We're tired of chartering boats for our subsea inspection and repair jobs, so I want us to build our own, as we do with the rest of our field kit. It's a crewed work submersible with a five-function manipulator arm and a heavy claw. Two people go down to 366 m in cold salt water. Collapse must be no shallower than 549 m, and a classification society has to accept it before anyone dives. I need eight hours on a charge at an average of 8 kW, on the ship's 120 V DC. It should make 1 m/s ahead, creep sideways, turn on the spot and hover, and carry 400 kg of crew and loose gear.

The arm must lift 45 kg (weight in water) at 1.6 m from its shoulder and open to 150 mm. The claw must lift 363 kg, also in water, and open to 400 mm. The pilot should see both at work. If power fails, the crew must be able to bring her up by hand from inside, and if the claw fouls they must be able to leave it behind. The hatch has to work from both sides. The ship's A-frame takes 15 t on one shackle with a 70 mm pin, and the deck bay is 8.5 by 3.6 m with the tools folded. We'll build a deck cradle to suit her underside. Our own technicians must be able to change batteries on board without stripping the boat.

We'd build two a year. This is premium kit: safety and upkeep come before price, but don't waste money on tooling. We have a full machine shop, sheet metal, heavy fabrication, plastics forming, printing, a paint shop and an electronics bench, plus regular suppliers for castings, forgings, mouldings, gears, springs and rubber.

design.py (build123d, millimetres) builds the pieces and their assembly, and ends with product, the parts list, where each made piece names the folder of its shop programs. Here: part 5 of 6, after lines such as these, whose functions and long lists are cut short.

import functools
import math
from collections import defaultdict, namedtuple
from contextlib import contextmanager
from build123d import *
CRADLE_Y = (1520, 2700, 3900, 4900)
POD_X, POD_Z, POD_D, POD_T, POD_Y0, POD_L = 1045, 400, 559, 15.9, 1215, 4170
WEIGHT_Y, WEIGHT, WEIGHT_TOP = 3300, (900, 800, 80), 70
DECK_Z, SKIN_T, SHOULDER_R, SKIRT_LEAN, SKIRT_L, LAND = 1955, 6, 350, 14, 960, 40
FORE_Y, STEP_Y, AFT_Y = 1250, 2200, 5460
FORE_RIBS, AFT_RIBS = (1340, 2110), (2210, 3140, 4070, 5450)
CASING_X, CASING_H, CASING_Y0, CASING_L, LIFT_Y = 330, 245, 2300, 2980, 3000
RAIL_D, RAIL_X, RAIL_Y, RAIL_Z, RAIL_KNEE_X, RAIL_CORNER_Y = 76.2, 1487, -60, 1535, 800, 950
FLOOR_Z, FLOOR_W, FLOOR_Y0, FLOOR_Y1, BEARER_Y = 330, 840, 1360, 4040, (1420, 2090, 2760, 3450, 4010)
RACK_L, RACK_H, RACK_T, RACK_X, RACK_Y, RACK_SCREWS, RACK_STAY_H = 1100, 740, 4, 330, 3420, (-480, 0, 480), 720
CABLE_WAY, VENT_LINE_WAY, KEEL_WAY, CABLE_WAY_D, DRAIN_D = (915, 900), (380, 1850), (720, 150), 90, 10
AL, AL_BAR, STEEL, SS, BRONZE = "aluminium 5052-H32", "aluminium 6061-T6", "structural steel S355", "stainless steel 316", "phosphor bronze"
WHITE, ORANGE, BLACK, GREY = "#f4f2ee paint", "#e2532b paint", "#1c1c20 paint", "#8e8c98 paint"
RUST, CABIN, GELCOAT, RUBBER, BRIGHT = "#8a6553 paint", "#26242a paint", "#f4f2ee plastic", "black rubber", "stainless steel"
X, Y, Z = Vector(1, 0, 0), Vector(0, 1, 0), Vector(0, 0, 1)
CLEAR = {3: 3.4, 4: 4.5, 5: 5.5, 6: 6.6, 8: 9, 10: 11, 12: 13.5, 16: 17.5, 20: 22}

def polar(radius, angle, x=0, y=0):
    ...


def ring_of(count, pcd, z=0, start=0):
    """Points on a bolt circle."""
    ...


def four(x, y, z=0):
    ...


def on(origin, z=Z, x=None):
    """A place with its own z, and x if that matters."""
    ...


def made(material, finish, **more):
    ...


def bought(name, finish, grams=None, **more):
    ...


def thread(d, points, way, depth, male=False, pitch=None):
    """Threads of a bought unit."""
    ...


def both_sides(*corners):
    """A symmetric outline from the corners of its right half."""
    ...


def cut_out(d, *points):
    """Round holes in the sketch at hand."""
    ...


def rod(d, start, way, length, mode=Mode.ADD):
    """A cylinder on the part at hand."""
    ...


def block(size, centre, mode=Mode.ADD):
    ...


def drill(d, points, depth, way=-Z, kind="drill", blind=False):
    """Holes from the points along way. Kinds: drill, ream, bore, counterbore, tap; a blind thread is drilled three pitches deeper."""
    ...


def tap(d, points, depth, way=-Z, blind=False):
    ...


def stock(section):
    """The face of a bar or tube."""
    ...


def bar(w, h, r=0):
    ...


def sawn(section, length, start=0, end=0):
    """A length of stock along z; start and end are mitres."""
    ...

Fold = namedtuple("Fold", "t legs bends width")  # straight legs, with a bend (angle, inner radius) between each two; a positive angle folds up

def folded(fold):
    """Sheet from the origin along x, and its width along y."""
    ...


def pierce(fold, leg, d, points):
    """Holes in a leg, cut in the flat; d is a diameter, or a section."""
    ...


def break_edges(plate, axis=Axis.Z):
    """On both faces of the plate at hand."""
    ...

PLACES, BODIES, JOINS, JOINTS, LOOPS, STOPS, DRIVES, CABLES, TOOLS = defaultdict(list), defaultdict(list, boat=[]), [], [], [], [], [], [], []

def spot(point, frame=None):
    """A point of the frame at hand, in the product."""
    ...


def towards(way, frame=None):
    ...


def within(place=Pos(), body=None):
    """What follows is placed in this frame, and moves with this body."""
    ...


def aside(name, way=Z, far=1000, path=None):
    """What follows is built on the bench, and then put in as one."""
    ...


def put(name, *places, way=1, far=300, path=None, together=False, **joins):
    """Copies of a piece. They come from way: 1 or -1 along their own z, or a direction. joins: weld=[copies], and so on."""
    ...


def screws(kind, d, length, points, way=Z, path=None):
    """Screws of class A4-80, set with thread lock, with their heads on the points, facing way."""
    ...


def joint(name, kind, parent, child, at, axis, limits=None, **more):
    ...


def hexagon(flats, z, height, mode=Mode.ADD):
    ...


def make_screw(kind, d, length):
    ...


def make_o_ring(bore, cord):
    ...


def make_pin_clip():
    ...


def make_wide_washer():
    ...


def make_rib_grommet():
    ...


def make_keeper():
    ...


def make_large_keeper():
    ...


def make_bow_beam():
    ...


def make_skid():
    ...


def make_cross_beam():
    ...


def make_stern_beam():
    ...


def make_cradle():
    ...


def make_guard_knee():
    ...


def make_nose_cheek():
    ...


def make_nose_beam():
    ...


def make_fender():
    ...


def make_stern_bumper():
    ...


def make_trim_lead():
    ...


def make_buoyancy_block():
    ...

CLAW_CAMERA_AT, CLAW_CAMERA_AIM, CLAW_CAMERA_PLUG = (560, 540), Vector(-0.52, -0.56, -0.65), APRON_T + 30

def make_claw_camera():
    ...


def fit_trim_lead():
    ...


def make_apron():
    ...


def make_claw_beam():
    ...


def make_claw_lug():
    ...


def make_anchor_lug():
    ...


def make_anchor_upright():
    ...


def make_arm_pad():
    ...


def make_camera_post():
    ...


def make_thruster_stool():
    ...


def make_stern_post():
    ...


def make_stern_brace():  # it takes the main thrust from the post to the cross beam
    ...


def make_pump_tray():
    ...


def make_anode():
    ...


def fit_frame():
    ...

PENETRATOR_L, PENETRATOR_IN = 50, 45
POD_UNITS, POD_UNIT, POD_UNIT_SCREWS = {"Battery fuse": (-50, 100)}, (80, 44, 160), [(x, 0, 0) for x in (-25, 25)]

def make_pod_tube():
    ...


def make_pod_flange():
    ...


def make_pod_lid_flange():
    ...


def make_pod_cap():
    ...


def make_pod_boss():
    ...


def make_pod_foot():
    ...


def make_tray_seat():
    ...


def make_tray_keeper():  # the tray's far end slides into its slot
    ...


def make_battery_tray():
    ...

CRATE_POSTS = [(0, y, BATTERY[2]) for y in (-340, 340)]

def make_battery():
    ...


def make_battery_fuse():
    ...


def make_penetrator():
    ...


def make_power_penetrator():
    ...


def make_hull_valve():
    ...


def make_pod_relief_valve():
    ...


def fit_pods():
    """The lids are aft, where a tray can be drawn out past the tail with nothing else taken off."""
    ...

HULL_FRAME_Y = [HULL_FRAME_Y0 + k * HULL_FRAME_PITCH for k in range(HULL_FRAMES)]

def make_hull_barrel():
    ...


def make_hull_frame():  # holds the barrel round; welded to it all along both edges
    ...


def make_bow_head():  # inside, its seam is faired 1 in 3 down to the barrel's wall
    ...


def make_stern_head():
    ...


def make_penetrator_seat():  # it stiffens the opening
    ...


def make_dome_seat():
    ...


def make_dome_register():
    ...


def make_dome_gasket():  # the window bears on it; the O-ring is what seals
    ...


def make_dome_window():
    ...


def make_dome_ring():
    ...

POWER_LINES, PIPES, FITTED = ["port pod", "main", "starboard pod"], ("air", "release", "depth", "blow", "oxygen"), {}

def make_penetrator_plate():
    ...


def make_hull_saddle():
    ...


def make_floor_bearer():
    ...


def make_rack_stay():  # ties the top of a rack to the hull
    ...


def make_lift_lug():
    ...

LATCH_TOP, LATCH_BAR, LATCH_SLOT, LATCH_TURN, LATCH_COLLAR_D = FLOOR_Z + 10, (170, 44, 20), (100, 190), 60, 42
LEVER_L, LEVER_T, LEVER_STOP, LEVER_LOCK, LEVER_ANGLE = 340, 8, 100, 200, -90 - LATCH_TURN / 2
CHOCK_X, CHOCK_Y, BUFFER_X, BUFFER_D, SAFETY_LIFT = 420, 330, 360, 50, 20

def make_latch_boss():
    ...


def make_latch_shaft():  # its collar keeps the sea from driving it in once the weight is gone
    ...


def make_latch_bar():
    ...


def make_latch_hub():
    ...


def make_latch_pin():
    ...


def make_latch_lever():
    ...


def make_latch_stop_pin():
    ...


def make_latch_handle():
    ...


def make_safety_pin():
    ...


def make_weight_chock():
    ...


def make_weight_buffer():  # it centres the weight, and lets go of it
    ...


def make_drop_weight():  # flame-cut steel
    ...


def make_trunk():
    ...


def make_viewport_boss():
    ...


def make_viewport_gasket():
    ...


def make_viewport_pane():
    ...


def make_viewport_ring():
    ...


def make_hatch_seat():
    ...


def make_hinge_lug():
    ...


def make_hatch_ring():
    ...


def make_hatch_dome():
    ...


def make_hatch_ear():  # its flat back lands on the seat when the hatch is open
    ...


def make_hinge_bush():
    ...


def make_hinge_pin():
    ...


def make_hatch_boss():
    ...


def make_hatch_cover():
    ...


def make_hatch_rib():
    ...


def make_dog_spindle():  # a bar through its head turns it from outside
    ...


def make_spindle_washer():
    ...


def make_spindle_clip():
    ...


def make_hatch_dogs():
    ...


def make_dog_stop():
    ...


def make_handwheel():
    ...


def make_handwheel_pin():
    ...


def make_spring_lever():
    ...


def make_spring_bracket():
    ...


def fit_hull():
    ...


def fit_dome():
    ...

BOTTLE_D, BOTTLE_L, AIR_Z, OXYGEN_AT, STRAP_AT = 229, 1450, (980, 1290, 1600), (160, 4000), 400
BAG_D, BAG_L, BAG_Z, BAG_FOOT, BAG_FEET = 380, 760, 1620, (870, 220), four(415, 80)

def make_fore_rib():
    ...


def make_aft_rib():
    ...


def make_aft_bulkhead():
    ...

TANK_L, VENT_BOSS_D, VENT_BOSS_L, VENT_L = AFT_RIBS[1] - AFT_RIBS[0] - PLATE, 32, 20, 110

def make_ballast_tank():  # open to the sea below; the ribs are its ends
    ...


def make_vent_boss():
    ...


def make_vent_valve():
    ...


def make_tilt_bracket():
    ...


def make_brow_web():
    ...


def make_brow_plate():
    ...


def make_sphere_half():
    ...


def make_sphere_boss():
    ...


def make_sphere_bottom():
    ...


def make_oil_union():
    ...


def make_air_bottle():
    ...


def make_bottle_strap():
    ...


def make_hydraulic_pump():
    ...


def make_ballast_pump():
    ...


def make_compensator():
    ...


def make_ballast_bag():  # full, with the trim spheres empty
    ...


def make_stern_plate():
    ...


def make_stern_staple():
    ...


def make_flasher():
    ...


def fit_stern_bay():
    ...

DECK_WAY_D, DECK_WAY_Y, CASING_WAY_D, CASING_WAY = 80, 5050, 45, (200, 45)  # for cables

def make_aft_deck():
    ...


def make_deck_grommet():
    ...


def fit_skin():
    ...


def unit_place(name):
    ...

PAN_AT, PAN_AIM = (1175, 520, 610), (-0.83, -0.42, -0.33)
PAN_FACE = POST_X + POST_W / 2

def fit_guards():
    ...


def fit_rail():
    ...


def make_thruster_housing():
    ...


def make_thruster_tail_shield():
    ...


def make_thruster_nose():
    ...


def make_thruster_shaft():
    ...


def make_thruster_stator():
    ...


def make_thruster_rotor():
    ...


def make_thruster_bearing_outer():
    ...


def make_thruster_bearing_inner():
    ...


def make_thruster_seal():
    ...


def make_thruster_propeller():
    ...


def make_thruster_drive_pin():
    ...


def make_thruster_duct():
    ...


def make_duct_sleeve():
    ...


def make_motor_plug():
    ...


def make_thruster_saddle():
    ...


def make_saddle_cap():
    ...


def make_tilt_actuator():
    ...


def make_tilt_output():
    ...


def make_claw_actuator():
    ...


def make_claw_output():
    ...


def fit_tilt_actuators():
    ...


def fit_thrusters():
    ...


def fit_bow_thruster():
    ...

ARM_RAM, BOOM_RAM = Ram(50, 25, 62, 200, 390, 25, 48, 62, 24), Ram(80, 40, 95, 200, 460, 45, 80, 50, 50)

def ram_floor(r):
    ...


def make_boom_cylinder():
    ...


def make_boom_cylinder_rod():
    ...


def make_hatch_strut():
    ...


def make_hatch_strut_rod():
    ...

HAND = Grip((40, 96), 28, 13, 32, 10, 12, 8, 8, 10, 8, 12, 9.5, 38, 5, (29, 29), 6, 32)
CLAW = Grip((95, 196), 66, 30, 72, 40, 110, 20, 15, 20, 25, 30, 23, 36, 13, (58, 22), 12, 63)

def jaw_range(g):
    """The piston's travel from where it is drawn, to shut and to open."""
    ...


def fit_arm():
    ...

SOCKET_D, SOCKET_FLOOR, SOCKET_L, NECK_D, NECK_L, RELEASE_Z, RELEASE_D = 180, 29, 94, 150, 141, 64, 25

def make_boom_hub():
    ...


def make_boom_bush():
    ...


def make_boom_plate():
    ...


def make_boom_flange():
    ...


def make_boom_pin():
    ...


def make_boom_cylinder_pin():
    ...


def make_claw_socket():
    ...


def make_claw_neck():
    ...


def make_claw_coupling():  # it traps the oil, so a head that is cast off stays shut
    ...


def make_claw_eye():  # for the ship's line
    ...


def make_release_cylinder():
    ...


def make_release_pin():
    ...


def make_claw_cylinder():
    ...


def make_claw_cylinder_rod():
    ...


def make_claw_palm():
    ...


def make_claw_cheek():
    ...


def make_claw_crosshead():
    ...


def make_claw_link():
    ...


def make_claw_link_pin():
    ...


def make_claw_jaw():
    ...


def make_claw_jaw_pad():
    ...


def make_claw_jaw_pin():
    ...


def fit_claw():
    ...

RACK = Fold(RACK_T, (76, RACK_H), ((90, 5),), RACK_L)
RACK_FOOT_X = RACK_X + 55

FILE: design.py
STATIONS = [(u, h) for h in (540, 220) for u in (-405, -135, 135, 405)]
UNIT_SCREWS = [(x, 0, 0) for x in (-40, 40)]
UNIT_THREADS = thread(6, UNIT_SCREWS, Z, 12)
CONSOLE_Y, CONSOLE_X, CONSOLE_H, CONSOLE_L = 1460, 200, 100, 260
CONSOLE = Fold(3, (26, CONSOLE_H - 14, 2 * CONSOLE_X - 14, CONSOLE_H - 14, 26), ((90, 4), (-90, 4), (-90, 4), (90, 4)), CONSOLE_L)
CONSOLE_SCREWS = [(x, CONSOLE_Y + y) for x in (-CONSOLE_X - 19, CONSOLE_X + 19) for y in (30, CONSOLE_L - 30)]
CONTROLS = {"Valve switches": (-30, 190), "Stop button": (125, 70), "Joystick": (-110, 70), "Monitor": (8, 70)}
BOARD, BOARD_HOLES, SPACER_H = (120, 80, 2), four(55, 35), 10
BOARD_PLUGS = {"supply": (52, 8), "switches": (-10, -31), "valves": (-10, 31)}
BOARD_AT = [(x, CONSOLE_Y + CONSOLE_L / 2) for x in (-70, 70)]
UNITS = {  # width, height and depth
    "Speed controller": (200, 200, 80),
    "Breaker panel": (240, 240, 110),
    "Contactor box": (240, 240, 120),
    "Converter": (220, 200, 90),
    "Scrubber": (220, 280, 130),
    "Reserve battery": (250, 290, 150),
    "Telephone": (240, 180, 120),
    "Gauge panel": (240, 240, 50),
    "Ballast station": (240, 240, 90),
    "Emergency locker": (250, 280, 140),
    "Valve switches": (280, 80, 24),
    "Stop button": (100, 70, 30),
    "Joystick": (100, 90, 36),
    "Monitor": (120, 120, 40),
}
INWARD = [Z * 620, -Y * 3600]  # the way out through the bow opening


def board_place(at):
    return Pos(*at, FLOOR_Z + SPACER_H) * Rot(0, 0, 90)


@made(AL, GREY)
def make_cabin_floor():
    with BuildPart() as floor:
        with BuildSketch():
            add(both_sides((FLOOR_W / 2, FLOOR_Y0, 20), (FLOOR_W / 2, FLOOR_Y1, 20)))
            cut_out(CLEAR[8], *((x, y) for x in (-380, 380) for y in BEARER_Y[::2]))
            cut_out(66, (0, WEIGHT_Y))
            cut_out(8.6, polar(LEVER_LOCK, LEVER_ANGLE, 0, WEIGHT_Y))
            SlotArc(Edge.make_three_point_arc(*(polar(LEVER_STOP, LEVER_ANGLE + 0.5 + (LATCH_TURN - 1) * f, 0, WEIGHT_Y) for f in (0, 0.5, 1))), 10, mode=Mode.SUBTRACT)
        extrude(amount=SKIN_T)
        break_edges(floor)
        tap(6, [(side * RACK_FOOT_X, RACK_Y + y, SKIN_T) for side in (-1, 1) for y in RACK_SCREWS], SKIN_T)
        tap(6, [(*p, SKIN_T) for p in CONSOLE_SCREWS], SKIN_T)
        tap(3, [(*tuple((board_place(at) * Pos(p)).position)[:2], SKIN_T) for at in BOARD_AT for p in BOARD_HOLES], SKIN_T)
    return floor.part


@made("foam", "#22305c plastic")
def make_couch():
    with BuildPart() as couch:
        sawn(bar(320, 80), 1000)
    return couch.part


@made(AL, "#d9d4c4 paint")
def make_equipment_rack():
    with BuildPart() as rack:
        folded(RACK)
        pierce(RACK, 0, CLEAR[6], [(RACK_X + 85 - RACK_FOOT_X, RACK_L / 2 + y) for y in RACK_SCREWS])
        pierce(RACK, 1, 10, [(RACK_STAY_H - 9, RACK_L / 2 + y) for y in RACK_SCREWS[::2]])
        pierce(RACK, 1, bar(170, 54, 12), [(h - 9, RACK_L / 2 + u) for u, h in STATIONS])
        pierce(RACK, 1, CLEAR[6], [(h - 9, RACK_L / 2 + u + x) for u, h in STATIONS for x, _, _ in UNIT_SCREWS])
    return rack.part


def cabin_unit(name, *knobs, fins=0):
    """A unit for the rack or the console, its back on z = 0; knobs are (x, y, diameter, height)."""
    width, high, deep = UNITS[name]
    with BuildPart() as unit:
        extrude(stock(bar(width, high, 6)), deep)
        for k in range(fins):
            block((4, high - 20, 20), ((k - (fins - 1) / 2) * 16, 0, deep + 10))
        for x, y, d, h in knobs:
            rod(d, (x, y, deep), Z, h)
        drill(6, UNIT_SCREWS, 12, Z)
    return unit.part


def for_cabin(name, finish, grams):
    return bought(name, finish, grams, material=AL_BAR, threads=UNIT_THREADS)


@for_cabin("reversing speed controller 120 V 150 A", "#9aa0a8 paint", 4500)
def make_speed_controller():
    return cabin_unit("Speed controller", fins=11)


@for_cabin("main breaker 120 V 300 A with branch fuses and earth-fault meter", GREY, 8000)
def make_breaker_panel():
    return cabin_unit("Breaker panel", (0, 50, 60, 25), *((x, -60, 20, 14) for x in (-80, -40, 0, 40, 80)))


@for_cabin("main contactor 120 V 300 A with pump starters, coils 24 V", GREY, 8000)
def make_contactor_box():
    return cabin_unit("Contactor box")


@for_cabin("DC converter 120 V to 24 V 40 A with lamp switches", "#9aa0a8 paint", 4500)
def make_converter():
    return cabin_unit("Converter", *((x, 0, 34, 20) for x in (-70, 0, 70)))


@for_cabin("carbon dioxide scrubber with fan 24 V 12 W", "#d9d4c4 paint", 9000)
def make_scrubber():
    return cabin_unit("Scrubber", (0, 0, 170, 16))


@for_cabin("reserve battery 24 V 44 Ah with fuse, sealed lead-acid", BLACK, 28000)
def make_reserve_battery():
    return cabin_unit("Reserve battery")


@for_cabin("underwater telephone and VHF radio 24 V", "#56708e paint", 5000)
def make_telephone():
    return cabin_unit("Telephone", (-60, 0, 80, 6), (40, 30, 26, 18), (80, 30, 26, 18))


@for_cabin("gauge panel: depth, cabin pressure, oxygen and carbon dioxide, with oxygen flow valve", BLACK, 3500)
def make_gauge_panel():
    return cabin_unit("Gauge panel", (0, 40, 140, 25), (-70, -75, 60, 18), (70, -75, 60, 18))


@for_cabin("ballast station: air supply, blow and vent valves, with the claw's release pump", "#d9d4c4 paint", 10000)
def make_ballast_station():
    return cabin_unit("Ballast station", *((x, y, 44, 36) for x in (-70, 0, 70) for y in (-50, 50)))


@for_cabin("locker with three emergency breathing sets and an extinguisher", "#c0281e paint", 10000)
def make_emergency_locker():
    return cabin_unit("Emergency locker")


@for_cabin("switch unit with twelve sprung toggles 24 V 5 A", BLACK, 700)
def make_valve_switches():
    return cabin_unit("Valve switches", *((x, y, 6, 22) for x in range(-110, 111, 44) for y in (-20, 20)))


@for_cabin("emergency stop button 24 V, latching", "#d02018 plastic", 250)
def make_stop_button():
    return cabin_unit("Stop button", (0, 0, 44, 26))


@for_cabin("three-axis joystick with potentiometers, heave knob and mixer for five thrusters", "black plastic", 600)
def make_joystick():
    return cabin_unit("Joystick", (0, 0, 24, 100), (-34, 30, 20, 14))


@for_cabin("monitor 24 V 12 W with inputs for three cameras, sonar, compass and altimeter", BLACK, 700)
def make_monitor():
    return cabin_unit("Monitor")


@made(AL, "#d9d4c4 paint")
def make_pilot_console():
    with BuildPart() as console:
        folded(CONSOLE)
        pierce(CONSOLE, 0, CLEAR[6], [(11, y - CONSOLE_Y) for x, y in CONSOLE_SCREWS if x < 0])
        pierce(CONSOLE, 4, CLEAR[6], [(15, y - CONSOLE_Y) for x, y in CONSOLE_SCREWS if x > 0])
        pierce(CONSOLE, 2, CLEAR[6], [(CONSOLE_X - 7 + x + dx, y) for x, y in CONTROLS.values() for dx, _, _ in UNIT_SCREWS])
        pierce(CONSOLE, 2, 20, [(CONSOLE_X - 7 + x, y) for x, y in CONTROLS.values()])
    return console.part


@made("FR4", "green")
def make_valve_board():
    with BuildPart() as board:
        with BuildSketch():
            RectangleRounded(*BOARD[:2], 3)
            cut_out(3.2, *BOARD_HOLES)
        extrude(amount=BOARD[2])
    return board.part


@bought("hexagon spacer M3x10, male and female", "brass", material="brass C360", threads=thread(3, [(0, 0, 0)], -Z, 5, True) + thread(3, [(0, 0, SPACER_H)], -Z, 7))
def make_board_spacer():
    with BuildPart() as spacer:
        hexagon(5.5, 0, SPACER_H)
        rod(3, (0, 0, 0), -Z, 5)
        drill(3, [(0, 0, SPACER_H)], 7)
    return spacer.part


RACKS = {1: ["Breaker panel", "Contactor box", "Speed controller", "Speed controller", "Converter", "Speed controller", "Speed controller", "Speed controller"],
         -1: ["Emergency locker", "Telephone", "Ballast station", "Gauge panel", "Reserve battery", "Reserve battery", "Scrubber", "Scrubber"]}


def station(side, k):
    u, h = STATIONS[k]
    return on((side * RACK_X, RACK_Y + side * u, FLOOR_Z + h), -X * side, Y * -side)


def fit_cabin():
    with aside("cabin floor", path=INWARD):
        floor = put("Cabin floor", Pos(0, 0, FLOOR_Z - SKIN_T))
        put("Couch", *(on((side * 200, CONSOLE_Y + CONSOLE_L + 30, FLOOR_Z + 40), Y, X) for side in (-1, 1)), way=Z, glue=floor)
        for at in BOARD_AT:
            with within(board_place(at)):
                put("Board spacer", *(Pos(x, y, -SPACER_H) for x, y, _ in BOARD_HOLES), far=20)
                put("Valve board", far=30)
                screws("Cap screw", 3, 6, [(x, y, BOARD[2]) for x, y, _ in BOARD_HOLES])
        with aside("pilot console", Z, 200):
            put("Pilot console", Pos(-CONSOLE_X - 30, CONSOLE_Y, FLOOR_Z))
            for name, (x, y) in CONTROLS.items():
                with within(Pos(x, CONSOLE_Y + y, FLOOR_Z + CONSOLE_H)):
                    put(name, far=30)
                    screws("Button screw", 6, 12, [(dx, 0, -CONSOLE.t) for dx, _, _ in UNIT_SCREWS], -Z)
        screws("Button screw", 6, 10, [(*p, FLOOR_Z + CONSOLE.t) for p in CONSOLE_SCREWS])
    screws("Button screw", 8, 20, [(x, y, FLOOR_Z) for x in (-380, 380) for y in BEARER_Y[::2]], path=INWARD)
    for side, units in RACKS.items():
        with aside(("port" if side > 0 else "starboard") + " rack", path=[Z * 245, X * (-side * 300), -Y * 3600]):
            put("Equipment rack", Pos(side * (RACK_X + 85), RACK_Y + side * RACK_L / 2, FLOOR_Z) * Rot(0, 0, 90 + 90 * side))
            for k, name in enumerate(units):
                with within(station(side, k)):
                    put(name, far=200)
                    screws("Button screw", 6, 12, [(x, 0, -RACK.t) for x, _, _ in UNIT_SCREWS], -Z)
        screws("Button screw", 6, 10, [(side * RACK_FOOT_X, RACK_Y + y, FLOOR_Z + RACK.t) for y in RACK_SCREWS], path=INWARD)
        screws("Button screw", 8, 20, [(side * RACK_X, RACK_Y + y, FLOOR_Z + RACK_STAY_H) for y in RACK_SCREWS[::2]], -X * side, path=[X * (-side * 300), -Y * 3600])
    with within(Pos(0, WEIGHT_Y, LATCH_TOP), "weight latch"):
        with aside("latch lever", path=[Z * 30, Vector(100, 0, 0), Z * 570, -Y * 3000]), within(Rot(0, 0, LEVER_ANGLE)):
            lever = put("Latch lever")
            put("Latch stop pin", Pos(LEVER_STOP, 0, LEVER_T - 24), far=30, press=lever)
            put("Latch handle", Pos(LEVER_L, 0, LEVER_T), far=20)
        screws("Cap screw", 6, 20, ring_of(2, 45, LEVER_T), path=INWARD)
        lock = (*polar(LEVER_LOCK, LEVER_ANGLE), LEVER_T)
        with within(body="safety pin"):
            put("Safety pin", Pos(lock), path=INWARD)
        joint("safety pin", "slide", "weight latch", "safety pin", lock, Z, (0, SAFETY_LIFT), comes_out=True)
    STOPS.extend({"joint": "weight latch", "at": at, "between": ["Latch stop pin-1", "Cabin floor-1"]} for at in (0, LATCH_TURN))


# ================================================================ cables and hoses
Tie = namedtuple("Tie", "body at way")

def tie(name, number, at, way=None):
    """A point of a copy, in its own sizes; with way, where a cable leaves it."""
    place, copy = PLACES[name][number - 1], f"{name}-{number}"
    return Tie(next(body for body, copies in BODIES.items() if copy in copies), Vector(spot(at, place)), way and Vector(towards(way, place)))


def cable(d, *points, finish=RUBBER):
    """From one tie to another, through ties and points of the boat."""
    ties = [p if isinstance(p, Tie) else Tie("boat", Vector(spot(p)), None) for p in points]
    inner = [((b.at - a.at).normalized() * (c.at - b.at).length + (c.at - b.at).normalized() * (b.at - a.at).length).normalized() for a, b, c in zip(ties, ties[1:], ties[2:])]
    CABLES.append({"d": d, "finish": finish, "through": [[t.body, spot(t.at, Pos()), towards(way, Pos())] for t, way in zip(ties, (ties[0].way, *inner, -ties[-1].way))]})


def gland(name, inside=False):
    piece_name, number = FITTED[name].rsplit("-", 1)
    return tie(piece_name, int(number), (0, 0, -PENETRATOR_IN if inside else PENETRATOR_L), -Z if inside else Z)


def to_gland(name, *points, bend=110):
    """The last points of a run, and a bend into its penetrator."""
    end = gland(name)
    come = Vector(spot(points[-1])) - end.at
    aside_way = (come - end.way * come.dot(end.way)).normalized()
    return *points, Tie("boat", end.at + end.way * bend + aside_way * (0.7 * bend), None), end


def beside(points, *shift):
    return [Vector(p) + Vector(shift) for p in points]


def oil_port(k):
    """On top of the compensator."""
    return tie("Compensator", 1, (*polar(70, 40 * k), 530), Z)


def through_ribs(side, lane):
    """Aft along the hull, through the ribs' cable ways."""
    x, z = polar(24, 72 * lane + 90, *CABLE_WAY)
    return [(side * x, y, z) for y in (FORE_RIBS[0] - 40, FORE_RIBS[0] + 60, FORE_RIBS[1], AFT_RIBS[0], AFT_RIBS[1], AFT_RIBS[2] - 60, AFT_RIBS[2] + 60)]


def on_unit(name, at, way):
    """A point of a unit on the rail, about its line of sight."""
    place = unit_place(name)
    return tie(name, 1, (place * Pos(at)).position, Vector(towards(way, place)))


def fit_power_cables():
    for k, (side, name) in enumerate(((-1, "starboard"), (1, "port"))):
        posts = [[tie("Battery", 5 * k + n, Vector(post) + Z * 13, Y * end) for post, end in zip(CRATE_POSTS, (-1, 1))] for n in range(1, 6)]
        for (_, minus), (plus, _) in zip(posts, posts[1:]):
            cable(16, minus, plus)
        inside = tie("Power penetrator", k + 1, (0, 0, -PENETRATOR_IN), -Z)
        cable(16, posts[0][0], tie("Battery tray", k + 1, (-10, 115, 445)), tie("Battery tray", k + 1, (-42, 82, 350)), tie("Battery fuse", k + 1, (0, 0, POD_UNIT[2]), Z), finish="#a02018 rubber")
        cable(16, tie("Battery fuse", k + 1, (0, -POD_UNIT[1] / 2, POD_UNIT[2] - 20), -Y), inside, finish="#a02018 rubber")
        back = ((20, POD_L - 50, 450), (100, POD_L - 35, 400), (135, POD_L - 150, 385), (135, POD_L - 500, 385), (135, 500, 385), (120, 100, 355), (25, -90, 245))
        cable(16, posts[-1][1], *(tie("Battery tray", k + 1, p) for p in back), inside)
        cable(28, tie("Power penetrator", k + 1, (0, 0, PENETRATOR_L), Z), (side * 975, 5775, 470), (side * 820, 5700, 600), *to_gland(name + " pod", (side * 770, AFT_Y - 10, 640), (side * 520, 5150, 760), bend=150))

    # Beside each motor's cable runs its oil hose from the compensator.
    plugs = {name: [tie("Motor plug", k + 1, (x, 0, 30), Z) for x in (0, 12)] for k, name in enumerate(("bow", "starboard", "port", "stern", "main"))}
    keel = [(-320, 570, 262), (-400, 770, 215), (-620, 1150, 200), *((-720, y, 150) for y in (CRADLE_Y[0] - 80, *CRADLE_Y[:3], CRADLE_Y[2] + 80)), (-620, 4600, 380)]
    cable(14, plugs["bow"][0], *to_gland("bow", *keel, (-300, 4930, 740)))
    cable(8, plugs["bow"][1], *beside(keel, 0, 0, 12), (-300, 4950, 560), (80, 5260, 690), oil_port(0))
    cable(14, plugs["stern"][0], *to_gland("stern", (-250, 6200, 290), (-215, 5950, 400), (-160, AFT_Y, 600), (-70, 5130, 740)))
    cable(8, plugs["stern"][1], (-240, 6200, 300), (-200, 5950, 410), (0, AFT_Y + 60, 640), (150, 5380, 690), oil_port(1))
    cable(20, plugs["main"][0], *to_gland("main", (-5, 6020, 870), (-20, 5800, 730), (-40, 5650, 700), (-60, 5400, 700), (-40, 5150, 760)))
    cable(8, plugs["main"][1], (10, 6020, 860), (20, 5800, 720), (60, AFT_Y + 60, 690), (130, 5400, 690), oil_port(2))
    bight = [(-1130, 2984, 1480), (-1108, 2965, 1395), (-1065, 2925, 1365), (-1020, 2885, 1395), (-985, 2870, 1490)]  # the level pod takes it up as it tilts
    for k, (side, name) in enumerate(((-1, "starboard"), (1, "port"))):
        loop = [*(bight if side < 0 else [(1040, 3120, 1380)]), (side * 945, 2900, 1690)]
        shoulder = [(side * 800, 2720, 1900), (side * 580, 2450, 1990), (side * 380, 2250, 2010), (side * 245, 2225, 2003), (side * 200, CASING_Y0, DECK_Z + 42), (side * 215, 2500, 2030)]
        casing = [*((side * 280, y, 2160) for y in (3100, 3500, 4100, 4500, 4650)), (side * 170, 4930, 2140), (side * 30, DECK_WAY_Y - 5, 2050)]
        down = [(side * 10, DECK_WAY_Y, z) for z in (DECK_Z, 1750, 1450)]
        cable(14, plugs[name][0], tie("Motor plug", k + 2, (0, 0, 90)), *loop, *shoulder, *casing, *to_gland(name, *down, (side * 60, 5020, 1250)), finish="#8c8c94 rubber")
        cable(8, plugs[name][1], tie("Motor plug", k + 2, (12, 0, 90)), *beside(loop + shoulder + casing, 0, 0, 11), *beside(down, 0, 16, 0), (150, 5120, 1000), (200, 5260, 720), oil_port(3 + k), finish="#8c8c94 rubber")
    cable(16, tie("Hydraulic pump", 1, (-120, 0, 235), Z), *to_gland("pump", (-60, 5060, 560), (90, 5020, 720)))
    cable(12, tie("Ballast pump", 1, (100, 0, 150), Z), *to_gland("ballast pump", (-40, 5250, 520), (0, 5080, 680)))


def fit_sensor_cables():
    def box(k):
        return on_unit("Junction box", (*polar(32, 45 * k), -110), -Z)

    behind = [(x, RAIL_Y + 95, RAIL_Z - 20) for x in (-250, 100, 420)]
    cable(10, on_unit("Yellow lamp", (0, 0, -135), -Z), (-420, 85, 1790), (-390, 60, 1640), *behind, (580, 170, 1430), box(0))
    cable(10, on_unit("Orange camera", (0, 0, -170), -Z), (-520, 170, 1410), (-400, 90, 1480), *((x, y + 11, z) for x, y, z in behind), (570, 180, 1420), box(1))
    cable(10, on_unit("Black lamp", (0, 0, -95), -Z), (-1010, 270, 1400), (-860, 290, 1440), (-560, 130, 1490), *((x, y, z + 11) for x, y, z in behind), (590, 185, 1440), box(2))
    cable(10, on_unit("Altimeter", (0, 0, -245), -Z), (-300, -110, 1370), (-200, -135, 1330), (90, -125, 1315), (250, -60, 1340), (330, 60, 1400), (540, 180, 1380), box(3), finish="#c89a30 rubber")
    cable(8, tie("Compass", 1, (-50, -40, 30), -X), (300, -60, 1650), (400, 90, 1560), (590, 175, 1400), box(4))
    cable(10, on_unit("Flood lamp", (0, 0, -105), -Z), (550, -50, 1720), (590, 90, 1640), (650, 190, 1440), box(5))
    cable(12, tie("Sonar", 1, (0, 0, 0), Z), (840, -90, 1950), (700, 80, 1925), (560, 150, 1810), (480, 130, 1640), (600, 210, 1420), box(6), finish="#d8aa38 rubber")
    cable(8, tie("Claw camera", 1, (0, 0, CLAW_CAMERA_PLUG), Z), (555, 500, 330), (520, 400, 600), (515, 300, 900), (560, 230, 1180), (620, 190, 1290), box(5.5))
    rear = Vector(PAN_AT) - Vector(PAN_AIM).normalized() * 300
    cable(12, tie("Survey camera", 1, rear, -Vector(PAN_AIM)), (1500, 670, 800), (1400, 620, 880), (1230, 500, 830), (1090, 420, 890), (950, 350, 990), (770, 270, 1130), (670, 200, 1300), box(7))
    cable(12, tie("Camera head", 1, (PAN_FACE + 111, 700, 435), X), (1480, 680, 440), (1550, 640, 380), (1550, 600, 230), (1440, 600, 190), (1250, 600, 215), (970, 600, 245), (740, 560, 380), (590, 340, 820), (640, 330, 1010), (780, 400, 1075), (860, 420, 990), (800, 450, 925), (730, 440, 1000), (680, 260, 1280), box(7.5))
    cable(22, on_unit("Junction box", (0, 0, -110), -Z), (680, 260, 1350), (850, 700, 1100), (910, 1100, 930), *through_ribs(1, 0), *to_gland("lamps", (760, 4600, 1000), (380, 4920, 1040)))
    cable(8, tie("Aerial", 1, (60, 58, 30), (1, 1, 0)), (360, 1230, 2010), (620, 1210, 1975), (780, 1200, 1890), (850, 1195, 1650), (885, 1190, 1380), (915, 1210, 1000), *through_ribs(1, 1), *to_gland("lamps", (760, 4600, 1030), (380, 4920, 1080)))


def fit_hoses():
    def pack(k, turn=235):
        """A port in the valve pack's side."""
        out = Vector(polar(1, turn))
        return on_unit("Valve pack", out * 84 + Z * (36 * k - 180), out)

    def ram(name, number, body=ARM_RAM, way=Y):
        return tie(name, number, way * (body.od / 2) + Z * (ram_floor(body) + 30), way)

    def column(u, v, z):
        return tie("Arm column", 1, (u, z, v))

    def forearm(u, v, z):
        return tie("Forearm web", 1, (z, v, u - 200))

    # Each line to an actuator is a twin hose. Those to wrist and hand hang in bights, which the arm takes up as it reaches out.
    cable(16, pack(0), (-1360, 1220, 1200), (-1330, 1080, 800), (-1200, 1000, 420), (-930, 930, 330), ram("Arm cylinder", 1))
    cable(16, pack(1), (-1330, 1180, 1230), (-1340, 950, 980), (-1345, 800, 1080), ram("Arm cylinder", 2, way=-Y))
    cable(16, pack(2), (-1280, 1180, 1280), (-1220, 850, 1360), column(220, -60, 1340), tie("Arm cylinder", 3, (0, 115, -10)), ram("Arm cylinder", 3))
    cable(16, pack(3), (-1250, 1230, 1150), (-1240, 1170, 900), (-1220, 1040, 780), (-1170, 920, 900), (-1060, 760, 1120), column(330, -150, 1050), forearm(400, -90, 300), tie("Rotary actuator", 1, (65, 0, 60), X))
    cable(16, pack(4), (-1170, 1210, 1150), (-1110, 1100, 760), (-1080, 920, 460), (-1060, 720, 350), column(240, -20, 230), column(340, 60, 290), forearm(380, 50, -130), forearm(620, 20, -170),
          tie("Hand cone", 1, (0, 130, -60)), tie("Hand cone", 1, (0, 150, 120)), tie("Hand cylinder", 1, (0, 50, -4), Y))
    for k, end in enumerate((tie("Boom cylinder", 1, (0, -BOOM_RAM.od / 2, 110), -Y), tie("Claw actuator", 1, (-85, 0, 80), -X), tie("Claw coupling", 1, (-20, 0, 22), -X))):
        bow = [(-1060 + 30 * k, 1150, 1150), (-930 + 20 * k, 1090, 700), (-700 + 20 * k, 1020, 260), (-520 + 20 * k, 940, -20), (-420 + 20 * k, 720, -90)]
        loop = [(-440 + 35 * k, 330, -110), (-420 + 40 * k, 190, -240 + 25 * k), (-270 + 20 * k, 70, -305 + 25 * k)] if k else [(-200, 570, -140)]
        cable(16, pack(5 + k), *bow, *loop, *([tie("Claw coupling", 1, (-150, 70, 10))] if k == 2 else []), end)
    cable(8, tie("Claw coupling", 1, (20, 0, 22), X), tie("Claw coupling", 1, (110, 0, 5)), tie("Claw cylinder", 1, (NECK_D / 2 + 50, 15, -10)), tie("Claw cylinder", 1, (NECK_D / 2, 0, -4), X))
    for lane, (d, end) in enumerate(((18, [(-700, 4600, 640), (-300, 4900, 520), (120, 5020, 480), tie("Hydraulic pump", 1, (200, 0, 290), Z)]),
                                     (18, [(-700, 4620, 680), (-300, 4950, 660), (120, 5250, 720), tie("Compensator", 1, (0, 0, 530), Z)]),
                                     (18, to_gland("valves", (-760, 4600, 1000), (-380, 4920, 1010))))):
        cable(d, pack(8 + lane), (-1010 + 20 * lane, 1190, 1230), (-950 + 15 * lane, 1150, 1000), *through_ribs(-1, lane), *end)
    for k, side in enumerate((-1, 1)):
        hem = [(side * 1010, 3290, 1400), (side * 1090, 3300, 1080), (side * 1165, 3320, 790), (side * 1110, 3380, 715), (side * 960, 3600, 780)]
        ribs = through_ribs(side, 3)
        forward = [*ribs[4::-1], (-950, 1160, 1020), (-1080, 1220, 1260)] if side < 0 else [*ribs[5:], (760, 4600, 720), (0, 4900, 640), (-760, 4600, 800), *through_ribs(-1, 4)[::-1], (-965, 1170, 1020), (-1110, 1230, 1260)]
        cable(14, tie("Tilt actuator", k + 1, (65 * side, 0, 130), X * side), *hem, *([(-925, 3330, 875)] if side < 0 else []), *forward, pack(9.5 - k, 265))
    cable(10, tie("Release cylinder", 1, (22, 0, 16), X), tie("Release cylinder", 1, (80, 0, 80)), (230, -270, -230), (280, -160, -250), (250, 20, -230), (330, 300, -130), (560, 700, -90), (600, 900, -70), (650, 1150, 50), *((720, y, 150) for y in (CRADLE_Y[0] - 80, *CRADLE_Y[:3], CRADLE_Y[2] + 80)), *to_gland("release", (620, 4600, 380), (260, 4930, 700)))
    for k, side in enumerate((-1, -1, 1, 1)):
        for lane, (d, name) in enumerate(((12, "blow"), (8, "valves"))):
            x, z = polar(20, 180 * k + 90 * lane, *VENT_LINE_WAY)
            ribs = [(side * x, y, z) for rib in AFT_RIBS[1 + k % 2:3] for y in (rib - 60, rib + 60)]
            turn = (side * (x + 30), AFT_RIBS[k % 2] + TANK_L / 2 + 130, z + 40)
            cable(d, tie("Vent valve", k + 1, (-VENT_L, 14 * lane - 7, 17), -X), turn, *ribs, *to_gland(name, (side * 330, 4560, 1600), (side * 160, 4860, 1320)))
    valves = [tie("Air bottle", n, (0, 0, BOTTLE_L / 2 + 70), Z) for n in (1, 2, 3)]
    for valve in valves:
        cable(10, valve, Tie("boat", valve.at + valve.way * 60 - Y * 95, None), *to_gland("air", (600 * valve.way.X, 5100, 1100)))
    for k, side in enumerate((-1, 1)):
        cable(8, tie("Oxygen bottle", k + 1, (0, 0, BOTTLE_L / 2 + 70), Z), (side * 70, 4960, 2060), *to_gland("oxygen", *((side * 8, DECK_WAY_Y - 16, z) for z in (DECK_Z, 1750, 1450))))
    cable(18, oil_port(6), (185, 5190, 690), (220, 5090, 600), tie("Hydraulic pump", 1, (240, 0, 290), Z))
    past_foam = [(-500, 5665, 1560), (-560, 5640, 1200), (-550, 5620, 800), (-400, 5560, 620), (-270, 5450, 530), (-180, 5340, 380)]
    cable(12, tie("Ballast bag", 1, (-BAG_L / 2, 0, BAG_D / 2), -X), *past_foam, tie("Ballast pump", 1, (0, 0, 150), Z))
    spheres = [tie("Oil union", n, (0, 0, 30), Z) for n in (1, 2, 3, 4)]
    pump = tie("Ballast pump", 1, (-100, 0, 150), Z)
    for side, fore, aft in zip((-1, 1), spheres, spheres[2:]):
        cable(12, aft, (side * 230, 5020, 1100), (-200, 5220, 500), pump)
        cable(12, fore, (side * 300, 600, 1440), (side * 620, 850, 1400), (side * 880, 1150, 1020), *through_ribs(side, 2.5 if side > 0 else 0.5), (side * 700, 4640, 600), (-250, 5120, 480), pump)


def fit_cabin_wiring():
    def rack(side, k, up=0, aft=0):
        """The terminals on the back of a unit in a rack."""
        at = station(side, k).position + Z * up + Y * aft
        return Tie("boat", Vector(spot(at)), X * side)

    def behind(end, y, lane):
        return Tie("boat", Vector(end.at.X + end.way.X * (130 + 8 * lane), y, end.at.Z), None)

    def wire(d, first, last, lane=0):
        """From a unit, behind its rack, to a unit or a penetrator."""
        aft = RACK_Y + RACK_L / 2 + 60
        run = [behind(first, first.at.Y + 150, lane)]
        if first.at.Y + 300 < HULL_FRAME_Y[-1]:  # a long run is tied back, clear of the hull's last frame
            run.append(behind(first, HULL_FRAME_Y[-1], lane))
        if first.way == last.way:
            half = (last.at - first.at) / 2
            route = [Tie("boat", first.at + half + first.way * (min(half.length, 150) + 4 * lane), None)]
        elif last.way.Y:
            route = [*run, behind(first, max(aft, first.at.Y + 300), lane), Tie("boat", last.at + last.way * 130, None)]
        else:
            route = [*run, behind(first, aft, lane), (0, aft + 200, FLOOR_Z + 200), behind(last, last.at.Y + 150, lane)]
        cable(d, first, *route, last)

    for k, name in enumerate(("starboard pod", "port pod")):
        wire(28, rack(1, 0, 70 - 30 * k), gland(name, True), 8 + 4 * k)
    wire(24, rack(1, 0), rack(1, 1))
    for lane, (name, k) in enumerate((("main", 2), ("bow", 3), ("stern", 5), ("starboard", 6), ("port", 7))):
        wire(16, rack(1, 1, (22, 40, -74, -57, -40)[lane]), rack(1, k, 40), lane)
        wire(20 if name == "main" else 14, rack(1, k, -40), gland(name, True), lane + 2)
    for first, last in ((2, 3), (3, 7), (7, 6), (6, 5)):  # the joystick's multicore goes on from controller to controller
        wire(8, rack(1, first, -16, 18), rack(1, last))
    for lane, name in enumerate(("pump", "ballast pump")):
        wire(14, rack(1, 1, 58 + 16 * lane), gland(name, True), lane + 5)
    wire(14, rack(1, 0, -60), rack(1, 4, 60))
    wire(14, rack(1, 4, 30), gland("lamps", True), 8)
    wire(10, rack(1, 4), rack(-1, 4, 70), 9)
    wire(8, rack(1, 4, 10, 20), rack(1, 1, -22, -20))
    for k in (1, 2, 3, 5, 6, 7):
        wire(8, rack(-1, 4, 16 * k - 70), rack(-1, k), k)
    wire(8, rack(-1, 1, 60), gland("lamps", True), 2)
    for lane, name in enumerate(("air", "blow", "release", "valves")):
        wire(10, rack(-1, 2, 40 * lane - 60), gland(name, True), lane + 8)
    wire(8, rack(-1, 3, 60), gland("oxygen", True), 12)
    wire(8, rack(-1, 3, -60), gland("depth", True), 13)

    def aisle(x, z):
        return [(x, y, FLOOR_Z + z) for y in (CONSOLE_Y + CONSOLE_L + 30, 1900, 2600, 2740)]

    def past_latch(lane):
        """Under the starboard units, outside the swing of the drop weight's lever."""
        return [(x + 14 * lane, y, FLOOR_Z + 25) for x, y in ((-130, 2860), (-245, 2980), (-260, 3100), (-260, 3850), (-250, 3970))]

    corner = (300, RACK_Y - RACK_L / 2 - 60, FLOOR_Z + 90)
    for k, (name, end) in enumerate((("Stop button", rack(1, 1, -22)), ("Joystick", rack(1, 2)))):
        x, y = CONTROLS[name]
        cable(8, tie(name, 1, (0, 0, 0), -Z), (x * 0.7, CONSOLE_Y + y + 50, FLOOR_Z + 60), *aisle(6 - 12 * k, 62), corner, behind(end, end.at.Y - 200, k), end)
    for k, side in enumerate((-1, 1)):
        plugs = {name: tie("Valve board", k + 1, (*at, 10), Z) for name, at in BOARD_PLUGS.items()}
        supply = rack(1, 4, -30 - 20 * k)
        cable(8, tie("Valve switches", 1, (0, 0, 0), -Z), plugs["switches"], finish="#8c8c94 rubber")
        cable(8, plugs["supply"], (side * 50, CONSOLE_Y + CONSOLE_L - 20, FLOOR_Z + 58), *aisle(side * 16, 48), corner, behind(supply, supply.at.Y - 130, k), supply)
        cable(10, plugs["valves"], (side * 45 - 15, CONSOLE_Y + CONSOLE_L - 80, FLOOR_Z + 66), *aisle(side * 8, 32), *past_latch(side), (-80, 4200, 620), gland("valves", True))
    monitor, supply = tie("Monitor", 1, (0, 0, 0), -Z), rack(1, 4, -70)
    under = (0, CONSOLE_Y + CONSOLE_L / 2, FLOOR_Z + 48)
    cable(8, monitor, under, *aisle(0, 48), corner, behind(supply, supply.at.Y - 130, 2), supply)
    cable(8, monitor, under, *aisle(0, 18), *past_latch(0), (-60, 4200, 620), gland("lamps", True))


def fit_cables():
    fit_power_cables()
    fit_sensor_cables()
    fit_hoses()
    fit_cabin_wiring()


(HAND_SHUT, HAND_OPEN), (CLAW_SHUT, CLAW_OPEN) = (jaw_range(g) for g in (HAND, CLAW))
SHOW = [
    {"move": {"swing": -45, "shoulder": 15, "elbow": 5, "boom": 20, "starboard tilt": -60, "port tilt": -60, "main propeller": 360}, "seconds": 1.5},
    {"move": {"swing": -45, "shoulder": 70, "elbow": -45, "wrist": 90, "hand": HAND_OPEN, "claw wrist": -28, "claw": CLAW_OPEN, "starboard propeller": 720, "port propeller": 720}, "seconds": 2},
    {"move": {"swing": -60, "shoulder": 55, "elbow": -40, "hand": HAND_SHUT, "claw": CLAW_SHUT, "bow propeller": 720, "stern propeller": 720}, "seconds": 1.5},
    {"move": {"swing": -20, "shoulder": 25, "elbow": 10, "wrist": -30, "boom": 30, "main propeller": 1080}, "seconds": 1.5},
]

# ================================================================ the boat, in the order of assembly
fit_frame()
fit_pods()
fit_hull()
fit_cabin()
fit_dome()
fit_stern_bay()
fit_claw()
fit_trim_lead()
fit_bow_thruster()
fit_tilt_actuators()
fit_skin()
fit_guards()
fit_arm()
fit_rail()
fit_thrusters()
fit_cables()

if __name__ == "__main__":
    assembly = Compound(children=[
        PLACES["Bow beam"][0] * make_bow_beam(),  # Bow beam-1
        *[place * make_skid() for place in PLACES["Skid"]],  # Skid
        *[place * make_cradle() for place in PLACES["Cradle"]],  # Cradle
        *[place * make_rib_grommet() for place in PLACES["Rib grommet"]],  # Rib grommet
        PLACES["Cross beam"][0] * make_cross_beam(),  # Cross beam-1
        PLACES["Stern beam"][0] * make_stern_beam(),  # Stern beam-1
        PLACES["Pump tray"][0] * make_pump_tray(),  # Pump tray-1
        PLACES["Stern post"][0] * make_stern_post(),  # Stern post-1
        PLACES["Stern brace"][0] * make_stern_brace(),  # Stern brace-1
        *[place * make_thruster_stool() for place in PLACES["Thruster stool"]],  # Thruster stool
        *[place * make_claw_lug() for place in PLACES["Claw lug"]],  # Claw lug
        *[place * make_claw_beam() for place in PLACES["Claw beam"]],  # Claw beam
        *[place * make_guard_knee() for place in PLACES["Guard knee"]],  # Guard knee
        *[place * make_nose_cheek() for place in PLACES["Nose cheek"]],  # Nose cheek
        *[place * make_nose_beam() for place in PLACES["Nose beam"]],  # Nose beam
        PLACES["Apron"][0] * make_apron(),  # Apron-1
        PLACES["Arm pad"][0] * make_arm_pad(),  # Arm pad-1
        PLACES["Anchor upright"][0] * make_anchor_upright(),  # Anchor upright-1
        *[place * make_anchor_lug() for place in PLACES["Anchor lug"]],  # Anchor lug
        PLACES["Camera post"][0] * make_camera_post(),  # Camera post-1
        *[place * make_anode() for place in PLACES["Anode"]],  # Anode
        *[place * make_fender() for place in PLACES["Fender"]],  # Fender
        *[place * make_wide_washer() for place in PLACES["Wide washer"]],  # Wide washer
        *[place * make_screw("Bolt", 10, 35) for place in PLACES["Bolt M10x35"]],  # Bolt M10x35
        *[place * make_stern_bumper() for place in PLACES["Stern bumper"]],  # Stern bumper
        *[place * make_screw("Bolt", 10, 45) for place in PLACES["Bolt M10x45"]],  # Bolt M10x45
        *[place * make_pod_tube() for place in PLACES["Pod tube"]],  # Pod tube
        *[place * make_tray_seat() for place in PLACES["Tray seat"]],  # Tray seat
        *[place * make_tray_keeper() for place in PLACES["Tray keeper"]],  # Tray keeper
        *[place * make_pod_flange() for place in PLACES["Pod flange"]],  # Pod flange
        *[place * make_pod_foot() for place in PLACES["Pod foot"]],  # Pod foot
        *[place * make_pod_cap() for place in PLACES["Pod cap"]],  # Pod cap
        *[place * make_pod_boss() for place in PLACES["Pod boss"]],  # Pod boss
        *[place * make_pod_relief_valve() for place in PLACES["Pod relief valve"]],  # Pod relief valve
        *[place * make_battery_tray() for place in PLACES["Battery tray"]],  # Battery tray
        *[place * make_battery() for place in PLACES["Battery"]],  # Battery
        *[place * make_battery_fuse() for place in PLACES["Battery fuse"]],  # Battery fuse
        *[place * make_screw("Button screw", 8, 25) for place in PLACES["Button screw M8x25"]],  # Button screw M8x25
        *[place * make_screw("Bolt", 8, 20) for place in PLACES["Bolt M8x20"]],  # Bolt M8x20
        *[place * make_o_ring(550, 7) for place in PLACES["O-ring 550x7"]],  # O-ring 550x7
        *[place * make_pod_lid_flange() for place in PLACES["Pod lid flange"]],  # Pod lid flange
        *[place * make_power_penetrator() for place in PLACES["Power penetrator"]],  # Power penetrator
        *[place * make_screw("Cap screw", 10, 35) for place in PLACES["Cap screw M10x35"]],  # Cap screw M10x35
        *[place * make_screw("Bolt", 16, 30) for place in PLACES["Bolt M16x30"]],  # Bolt M16x30
        PLACES["Hull barrel"][0] * make_hull_barrel(),  # Hull barrel-1
        *[place * make_hull_frame() for place in PLACES["Hull frame"]],  # Hull frame
        *[place * make_floor_bearer() for place in PLACES["Floor bearer"]],  # Floor bearer
        *[place * make_rack_stay() for place in PLACES["Rack stay"]],  # Rack stay
        PLACES["Latch boss"][0] * make_latch_boss(),  # Latch boss-1
        PLACES["Bow head"][0] * make_bow_head(),  # Bow head-1
        PLACES["Stern head"][0] * make_stern_head(),  # Stern head-1
        PLACES["Penetrator seat"][0] * make_penetrator_seat(),  # Penetrator seat-1
        PLACES["Dome seat"][0] * make_dome_seat(),  # Dome seat-1
        PLACES["Dome register"][0] * make_dome_register(),  # Dome register-1
        *[place * make_hull_saddle() for place in PLACES["Hull saddle"]],  # Hull saddle
        *[place * make_weight_chock() for place in PLACES["Weight chock"]],  # Weight chock
        *[place * make_lift_lug() for place in PLACES["Lift lug"]],  # Lift lug
        *[place * make_fore_rib() for place in PLACES["Fore rib"]],  # Fore rib
        *[place * make_aft_rib() for place in PLACES["Aft rib"]],  # Aft rib
        *[place * make_ballast_tank() for place in PLACES["Ballast tank"]],  # Ballast tank
        *[place * make_vent_boss() for place in PLACES["Vent boss"]],  # Vent boss
        *[place * make_tilt_bracket() for place in PLACES["Tilt bracket"]],  # Tilt bracket
        PLACES["Brow web"][0] * make_brow_web(),  # Brow web-1
        PLACES["Brow plate"][0] * make_brow_plate(),  # Brow plate-1
        PLACES["Trunk"][0] * make_trunk(),  # Trunk-1
        *[place * make_viewport_boss() for place in PLACES["Viewport boss"]],  # Viewport boss
        PLACES["Hatch seat"][0] * make_hatch_seat(),  # Hatch seat-1
        *[place * make_dog_stop() for place in PLACES["Dog stop"]],  # Dog stop
        *[place * make_hinge_lug() for place in PLACES["Hinge lug"]],  # Hinge lug
        PLACES["Spring bracket"][0] * make_spring_bracket(),  # Spring bracket-1
        *[place * make_screw("Bolt", 20, 40) for place in PLACES["Bolt M20x40"]],  # Bolt M20x40
        PLACES["O-ring 280x7"][0] * make_o_ring(280, 7),  # O-ring 280x7-1
        PLACES["Penetrator plate"][0] * make_penetrator_plate(),  # Penetrator plate-1
        *[place * make_hull_valve() for place in PLACES["Hull valve"]],  # Hull valve
        *[place * make_penetrator() for place in PLACES["Penetrator"]],  # Penetrator
        *[place * make_screw("Cap screw", 12, 60) for place in PLACES["Cap screw M12x60"]],  # Cap screw M12x60
        *[place * make_weight_buffer() for place in PLACES["Weight buffer"]],  # Weight buffer
        PLACES["Drop weight"][0] * make_drop_weight(),  # Drop weight-1
        PLACES["Latch shaft"][0] * make_latch_shaft(),  # Latch shaft-1
        PLACES["Latch bar"][0] * make_latch_bar(),  # Latch bar-1
        PLACES["O-ring 25x3"][0] * make_o_ring(25, 3),  # O-ring 25x3-1
        PLACES["Latch hub"][0] * make_latch_hub(),  # Latch hub-1
        PLACES["Latch pin"][0] * make_latch_pin(),  # Latch pin-1
        *[place * make_viewport_gasket() for place in PLACES["Viewport gasket"]],  # Viewport gasket
        *[place * make_viewport_pane() for place in PLACES["Viewport pane"]],  # Viewport pane
        *[place * make_viewport_ring() for place in PLACES["Viewport ring"]],  # Viewport ring
        *[place * make_screw("Cap screw", 6, 16) for place in PLACES["Cap screw M6x16"]],  # Cap screw M6x16
        PLACES["O-ring 570x7"][0] * make_o_ring(570, 7),  # O-ring 570x7-1
        PLACES["Hatch ring"][0] * make_hatch_ring(),  # Hatch ring-1
        PLACES["Hatch dome"][0] * make_hatch_dome(),  # Hatch dome-1
        PLACES["Hatch boss"][0] * make_hatch_boss(),  # Hatch boss-1
        *[place * make_hatch_ear() for place in PLACES["Hatch ear"]],  # Hatch ear
        PLACES["Spring lever"][0] * make_spring_lever(),  # Spring lever-1
        *[place * make_hinge_bush() for place in PLACES["Hinge bush"]],  # Hinge bush
        PLACES["Hatch cover"][0] * make_hatch_cover(),  # Hatch cover-1
        *[place * make_hatch_rib() for place in PLACES["Hatch rib"]],  # Hatch rib
        *[place * make_screw("Button screw", 6, 16) for place in PLACES["Button screw M6x16"]],  # Button screw M6x16
        PLACES["Hinge pin"][0] * make_hinge_pin(),  # Hinge pin-1
        *[place * make_pin_clip() for place in PLACES["Pin clip"]],  # Pin clip
        PLACES["Spindle washer"][0] * make_spindle_washer(),  # Spindle washer-1
        PLACES["Dog spindle"][0] * make_dog_spindle(),  # Dog spindle-1
        PLACES["O-ring 35x3"][0] * make_o_ring(35, 3),  # O-ring 35x3-1
        PLACES["Spindle clip"][0] * make_spindle_clip(),  # Spindle clip-1
        PLACES["Hatch dogs"][0] * make_hatch_dogs(),  # Hatch dogs-1
        PLACES["Handwheel"][0] * make_handwheel(),  # Handwheel-1
        PLACES["Handwheel pin"][0] * make_handwheel_pin(),  # Handwheel pin-1
        PLACES["Cabin floor"][0] * make_cabin_floor(),  # Cabin floor-1
        *[place * make_couch() for place in PLACES["Couch"]],  # Couch
        *[place * make_board_spacer() for place in PLACES["Board spacer"]],  # Board spacer
        *[place * make_valve_board() for place in PLACES["Valve board"]],  # Valve board
        *[place * make_screw("Cap screw", 3, 6) for place in PLACES["Cap screw M3x6"]],  # Cap screw M3x6
        PLACES["Pilot console"][0] * make_pilot_console(),  # Pilot console-1
        PLACES["Valve switches"][0] * make_valve_switches(),  # Valve switches-1
        *[place * make_screw("Button screw", 6, 12) for place in PLACES["Button screw M6x12"]],  # Button screw M6x12
        PLACES["Stop button"][0] * make_stop_button(),  # Stop button-1
        PLACES["Joystick"][0] * make_joystick(),  # Joystick-1
        PLACES["Monitor"][0] * make_monitor(),  # Monitor-1
        *[place * make_screw("Button screw", 6, 10) for place in PLACES["Button screw M6x10"]],  # Button screw M6x10
        *[place * make_screw("Button screw", 8, 20) for place in PLACES["Button screw M8x20"]],  # Button screw M8x20
        *[place * make_equipment_rack() for place in PLACES["Equipment rack"]],  # Equipment rack
        PLACES["Breaker panel"][0] * make_breaker_panel(),  # Breaker panel-1
        PLACES["Contactor box"][0] * make_contactor_box(),  # Contactor box-1
        *[place * make_speed_controller() for place in PLACES["Speed controller"]],  # Speed controller
        PLACES["Converter"][0] * make_converter(),  # Converter-1
        PLACES["Emergency locker"][0] * make_emergency_locker(),  # Emergency locker-1
        PLACES["Telephone"][0] * make_telephone(),  # Telephone-1
        PLACES["Ballast station"][0] * make_ballast_station(),  # Ballast station-1
        PLACES["Gauge panel"][0] * make_gauge_panel(),  # Gauge panel-1
        *[place * make_reserve_battery() for place in PLACES["Reserve battery"]],  # Reserve battery
        *[place * make_scrubber() for place in PLACES["Scrubber"]],  # Scrubber
        PLACES["Latch lever"][0] * make_latch_lever(),  # Latch lever-1
        PLACES["Latch stop pin"][0] * make_latch_stop_pin(),  # Latch stop pin-1
        PLACES["Latch handle"][0] * make_latch_handle(),  # Latch handle-1
        *[place * make_screw("Cap screw", 6, 20) for place in PLACES["Cap screw M6x20"]],  # Cap screw M6x20
        PLACES["Safety pin"][0] * make_safety_pin(),  # Safety pin-1
        PLACES["Dome gasket"][0] * make_dome_gasket(),  # Dome gasket-1
        PLACES["Dome window"][0] * make_dome_window(),  # Dome window-1
        PLACES["O-ring 1025x16"][0] * make_o_ring(1025, 16),  # O-ring 1025x16-1
        PLACES["Dome ring"][0] * make_dome_ring(),  # Dome ring-1
        *[place * make_screw("Cap screw", 12, 30) for place in PLACES["Cap screw M12x30"]],  # Cap screw M12x30
        PLACES["Hydraulic pump"][0] * make_hydraulic_pump(),  # Hydraulic pump-1
        *[place * make_screw("Bolt", 10, 20) for place in PLACES["Bolt M10x20"]],  # Bolt M10x20
        PLACES["Ballast pump"][0] * make_ballast_pump(),  # Ballast pump-1
        PLACES["Compensator"][0] * make_compensator(),  # Compensator-1
        PLACES["Aft bulkhead"][0] * make_aft_bulkhead(),  # Aft bulkhead-1
        PLACES["Stern plate"][0] * make_stern_plate(),  # Stern plate-1
        PLACES["Stern staple"][0] * make_stern_staple(),  # Stern staple-1
        PLACES["Flasher"][0] * make_flasher(),  # Flasher-1
        PLACES["Ballast bag"][0] * make_ballast_bag(),  # Ballast bag-1
        *[place * make_screw("Bolt", 10, 25) for place in PLACES["Bolt M10x25"]],  # Bolt M10x25
        *[place * make_buoyancy_block() for place in PLACES["Buoyancy block"]],  # Buoyancy block
        *[place * make_air_bottle() for place in PLACES["Air bottle"]],  # Air bottle
        *[place * make_bottle_strap() for place in PLACES["Bottle strap"]],  # Bottle strap
        *[place * make_screw("Bolt", 10, 30) for place in PLACES["Bolt M10x30"]],  # Bolt M10x30
        *[place * make_vent_valve() for place in PLACES["Vent valve"]],  # Vent valve
        PLACES["Boom hub"][0] * make_boom_hub(),  # Boom hub-1
        *[place * make_boom_plate() for place in PLACES["Boom plate"]],  # Boom plate
        PLACES["Boom flange"][0] * make_boom_flange(),  # Boom flange-1
        *[place * make_boom_bush() for place in PLACES["Boom bush"]],  # Boom bush
        PLACES["Boom cylinder"][0] * make_boom_cylinder(),  # Boom cylinder-1
        PLACES["Boom cylinder rod"][0] * make_boom_cylinder_rod(),  # Boom cylinder rod-1
        *[place * make_boom_cylinder_pin() for place in PLACES["Boom cylinder pin"]],  # Boom cylinder pin
        *[place * make_large_keeper() for place in PLACES["Large keeper"]],  # Large keeper
        *[place * make_screw("Cap screw", 8, 20) for place in PLACES["Cap screw M8x20"]],  # Cap screw M8x20
        PLACES["Boom pin"][0] * make_boom_pin(),  # Boom pin-1
        PLACES["Claw actuator"][0] * make_claw_actuator(),  # Claw actuator-1
        PLACES["Claw output"][0] * make_claw_output(),  # Claw output-1
        PLACES["Claw socket"][0] * make_claw_socket(),  # Claw socket-1
        PLACES["Claw neck"][0] * make_claw_neck(),  # Claw neck-1
        PLACES["Claw coupling"][0] * make_claw_coupling(),  # Claw coupling-1
        PLACES["Claw cylinder"][0] * make_claw_cylinder(),  # Claw cylinder-1
        PLACES["Claw cylinder rod"][0] * make_claw_cylinder_rod(),  # Claw cylinder rod-1
        PLACES["Claw palm"][0] * make_claw_palm(),  # Claw palm-1
        *[place * make_claw_cheek() for place in PLACES["Claw cheek"]],  # Claw cheek

        PLACES["Claw eye"][0] * make_claw_eye(),  # Claw eye-1
        *[place * make_screw("Cap screw", 12, 50) for place in PLACES["Cap screw M12x50"]],  # Cap screw M12x50
        PLACES["Claw crosshead"][0] * make_claw_crosshead(),  # Claw crosshead-1
        *[place * make_claw_link() for place in PLACES["Claw link"]],  # Claw link
        *[place * make_claw_link_pin() for place in PLACES["Claw link pin"]],  # Claw link pin
        *[place * make_claw_jaw_pad() for place in PLACES["Claw jaw pad"]],  # Claw jaw pad
        *[place * make_claw_jaw() for place in PLACES["Claw jaw"]],  # Claw jaw
        *[place * make_claw_jaw_pin() for place in PLACES["Claw jaw pin"]],  # Claw jaw pin
        *[place * make_keeper() for place in PLACES["Keeper"]],  # Keeper
        PLACES["Release cylinder"][0] * make_release_cylinder(),  # Release cylinder-1
        PLACES["Release pin"][0] * make_release_pin(),  # Release pin-1
        *[place * make_trim_lead() for place in PLACES["Trim lead"]],  # Trim lead
        *[place * make_screw("Bolt", 12, 35) for place in PLACES["Bolt M12x35"]],  # Bolt M12x35
        PLACES["Claw camera"][0] * make_claw_camera(),  # Claw camera-1
        *[place * make_thruster_saddle() for place in PLACES["Thruster saddle"]],  # Thruster saddle
        *[place * make_thruster_housing() for place in PLACES["Thruster housing"]],  # Thruster housing
        *[place * make_thruster_stator() for place in PLACES["Thruster stator"]],  # Thruster stator
        *[place * make_thruster_shaft() for place in PLACES["Thruster shaft"]],  # Thruster shaft
        *[place * make_thruster_rotor() for place in PLACES["Thruster rotor"]],  # Thruster rotor
        *[place * make_thruster_bearing_inner() for place in PLACES["Thruster bearing inner"]],  # Thruster bearing inner
        *[place * make_thruster_bearing_outer() for place in PLACES["Thruster bearing outer"]],  # Thruster bearing outer
        *[place * make_thruster_nose() for place in PLACES["Thruster nose"]],  # Thruster nose
        *[place * make_o_ring(109, 3) for place in PLACES["O-ring 109x3"]],  # O-ring 109x3
        *[place * make_thruster_tail_shield() for place in PLACES["Thruster tail shield"]],  # Thruster tail shield
        *[place * make_thruster_seal() for place in PLACES["Thruster seal"]],  # Thruster seal
        *[place * make_screw("Cap screw", 6, 25) for place in PLACES["Cap screw M6x25"]],  # Cap screw M6x25
        *[place * make_motor_plug() for place in PLACES["Motor plug"]],  # Motor plug
        *[place * make_thruster_duct() for place in PLACES["Thruster duct"]],  # Thruster duct
        *[place * make_duct_sleeve() for place in PLACES["Duct sleeve"]],  # Duct sleeve
        *[place * make_screw("Cap screw", 6, 35) for place in PLACES["Cap screw M6x35"]],  # Cap screw M6x35
        *[place * make_thruster_propeller() for place in PLACES["Thruster propeller"]],  # Thruster propeller
        *[place * make_thruster_drive_pin() for place in PLACES["Thruster drive pin"]],  # Thruster drive pin
        *[place * make_saddle_cap() for place in PLACES["Saddle cap"]],  # Saddle cap
        *[place * make_screw("Cap screw", 10, 70) for place in PLACES["Cap screw M10x70"]],  # Cap screw M10x70
        *[place * make_tilt_actuator() for place in PLACES["Tilt actuator"]],  # Tilt actuator
        *[place * make_tilt_output() for place in PLACES["Tilt output"]],  # Tilt output
        *[place * make_screw("Cap screw", 10, 30) for place in PLACES["Cap screw M10x30"]],  # Cap screw M10x30
        *[place * make_sphere_half() for place in PLACES["Sphere half"]],  # Sphere half
        *[place * make_sphere_bottom() for place in PLACES["Sphere bottom"]],  # Sphere bottom
        *[place * make_sphere_boss() for place in PLACES["Sphere boss"]],  # Sphere boss
        *[place * make_oil_union() for place in PLACES["Oil union"]],  # Oil union
        *[place * make_screw("Cap screw", 12, 25) for place in PLACES["Cap screw M12x25"]],  # Cap screw M12x25
        PLACES["Aft deck"][0] * make_aft_deck(),  # Aft deck-1
        PLACES["Deck grommet"][0] * make_deck_grommet(),  # Deck grommet-1
        *[place * make_screw("Cap screw", 12, 20) for place in PLACES["Cap screw M12x20"]],  # Cap screw M12x20
        PLACES["Hatch strut"][0] * make_hatch_strut(),  # Hatch strut-1
        PLACES["Hatch strut rod"][0] * make_hatch_strut_rod(),  # Hatch strut rod-1
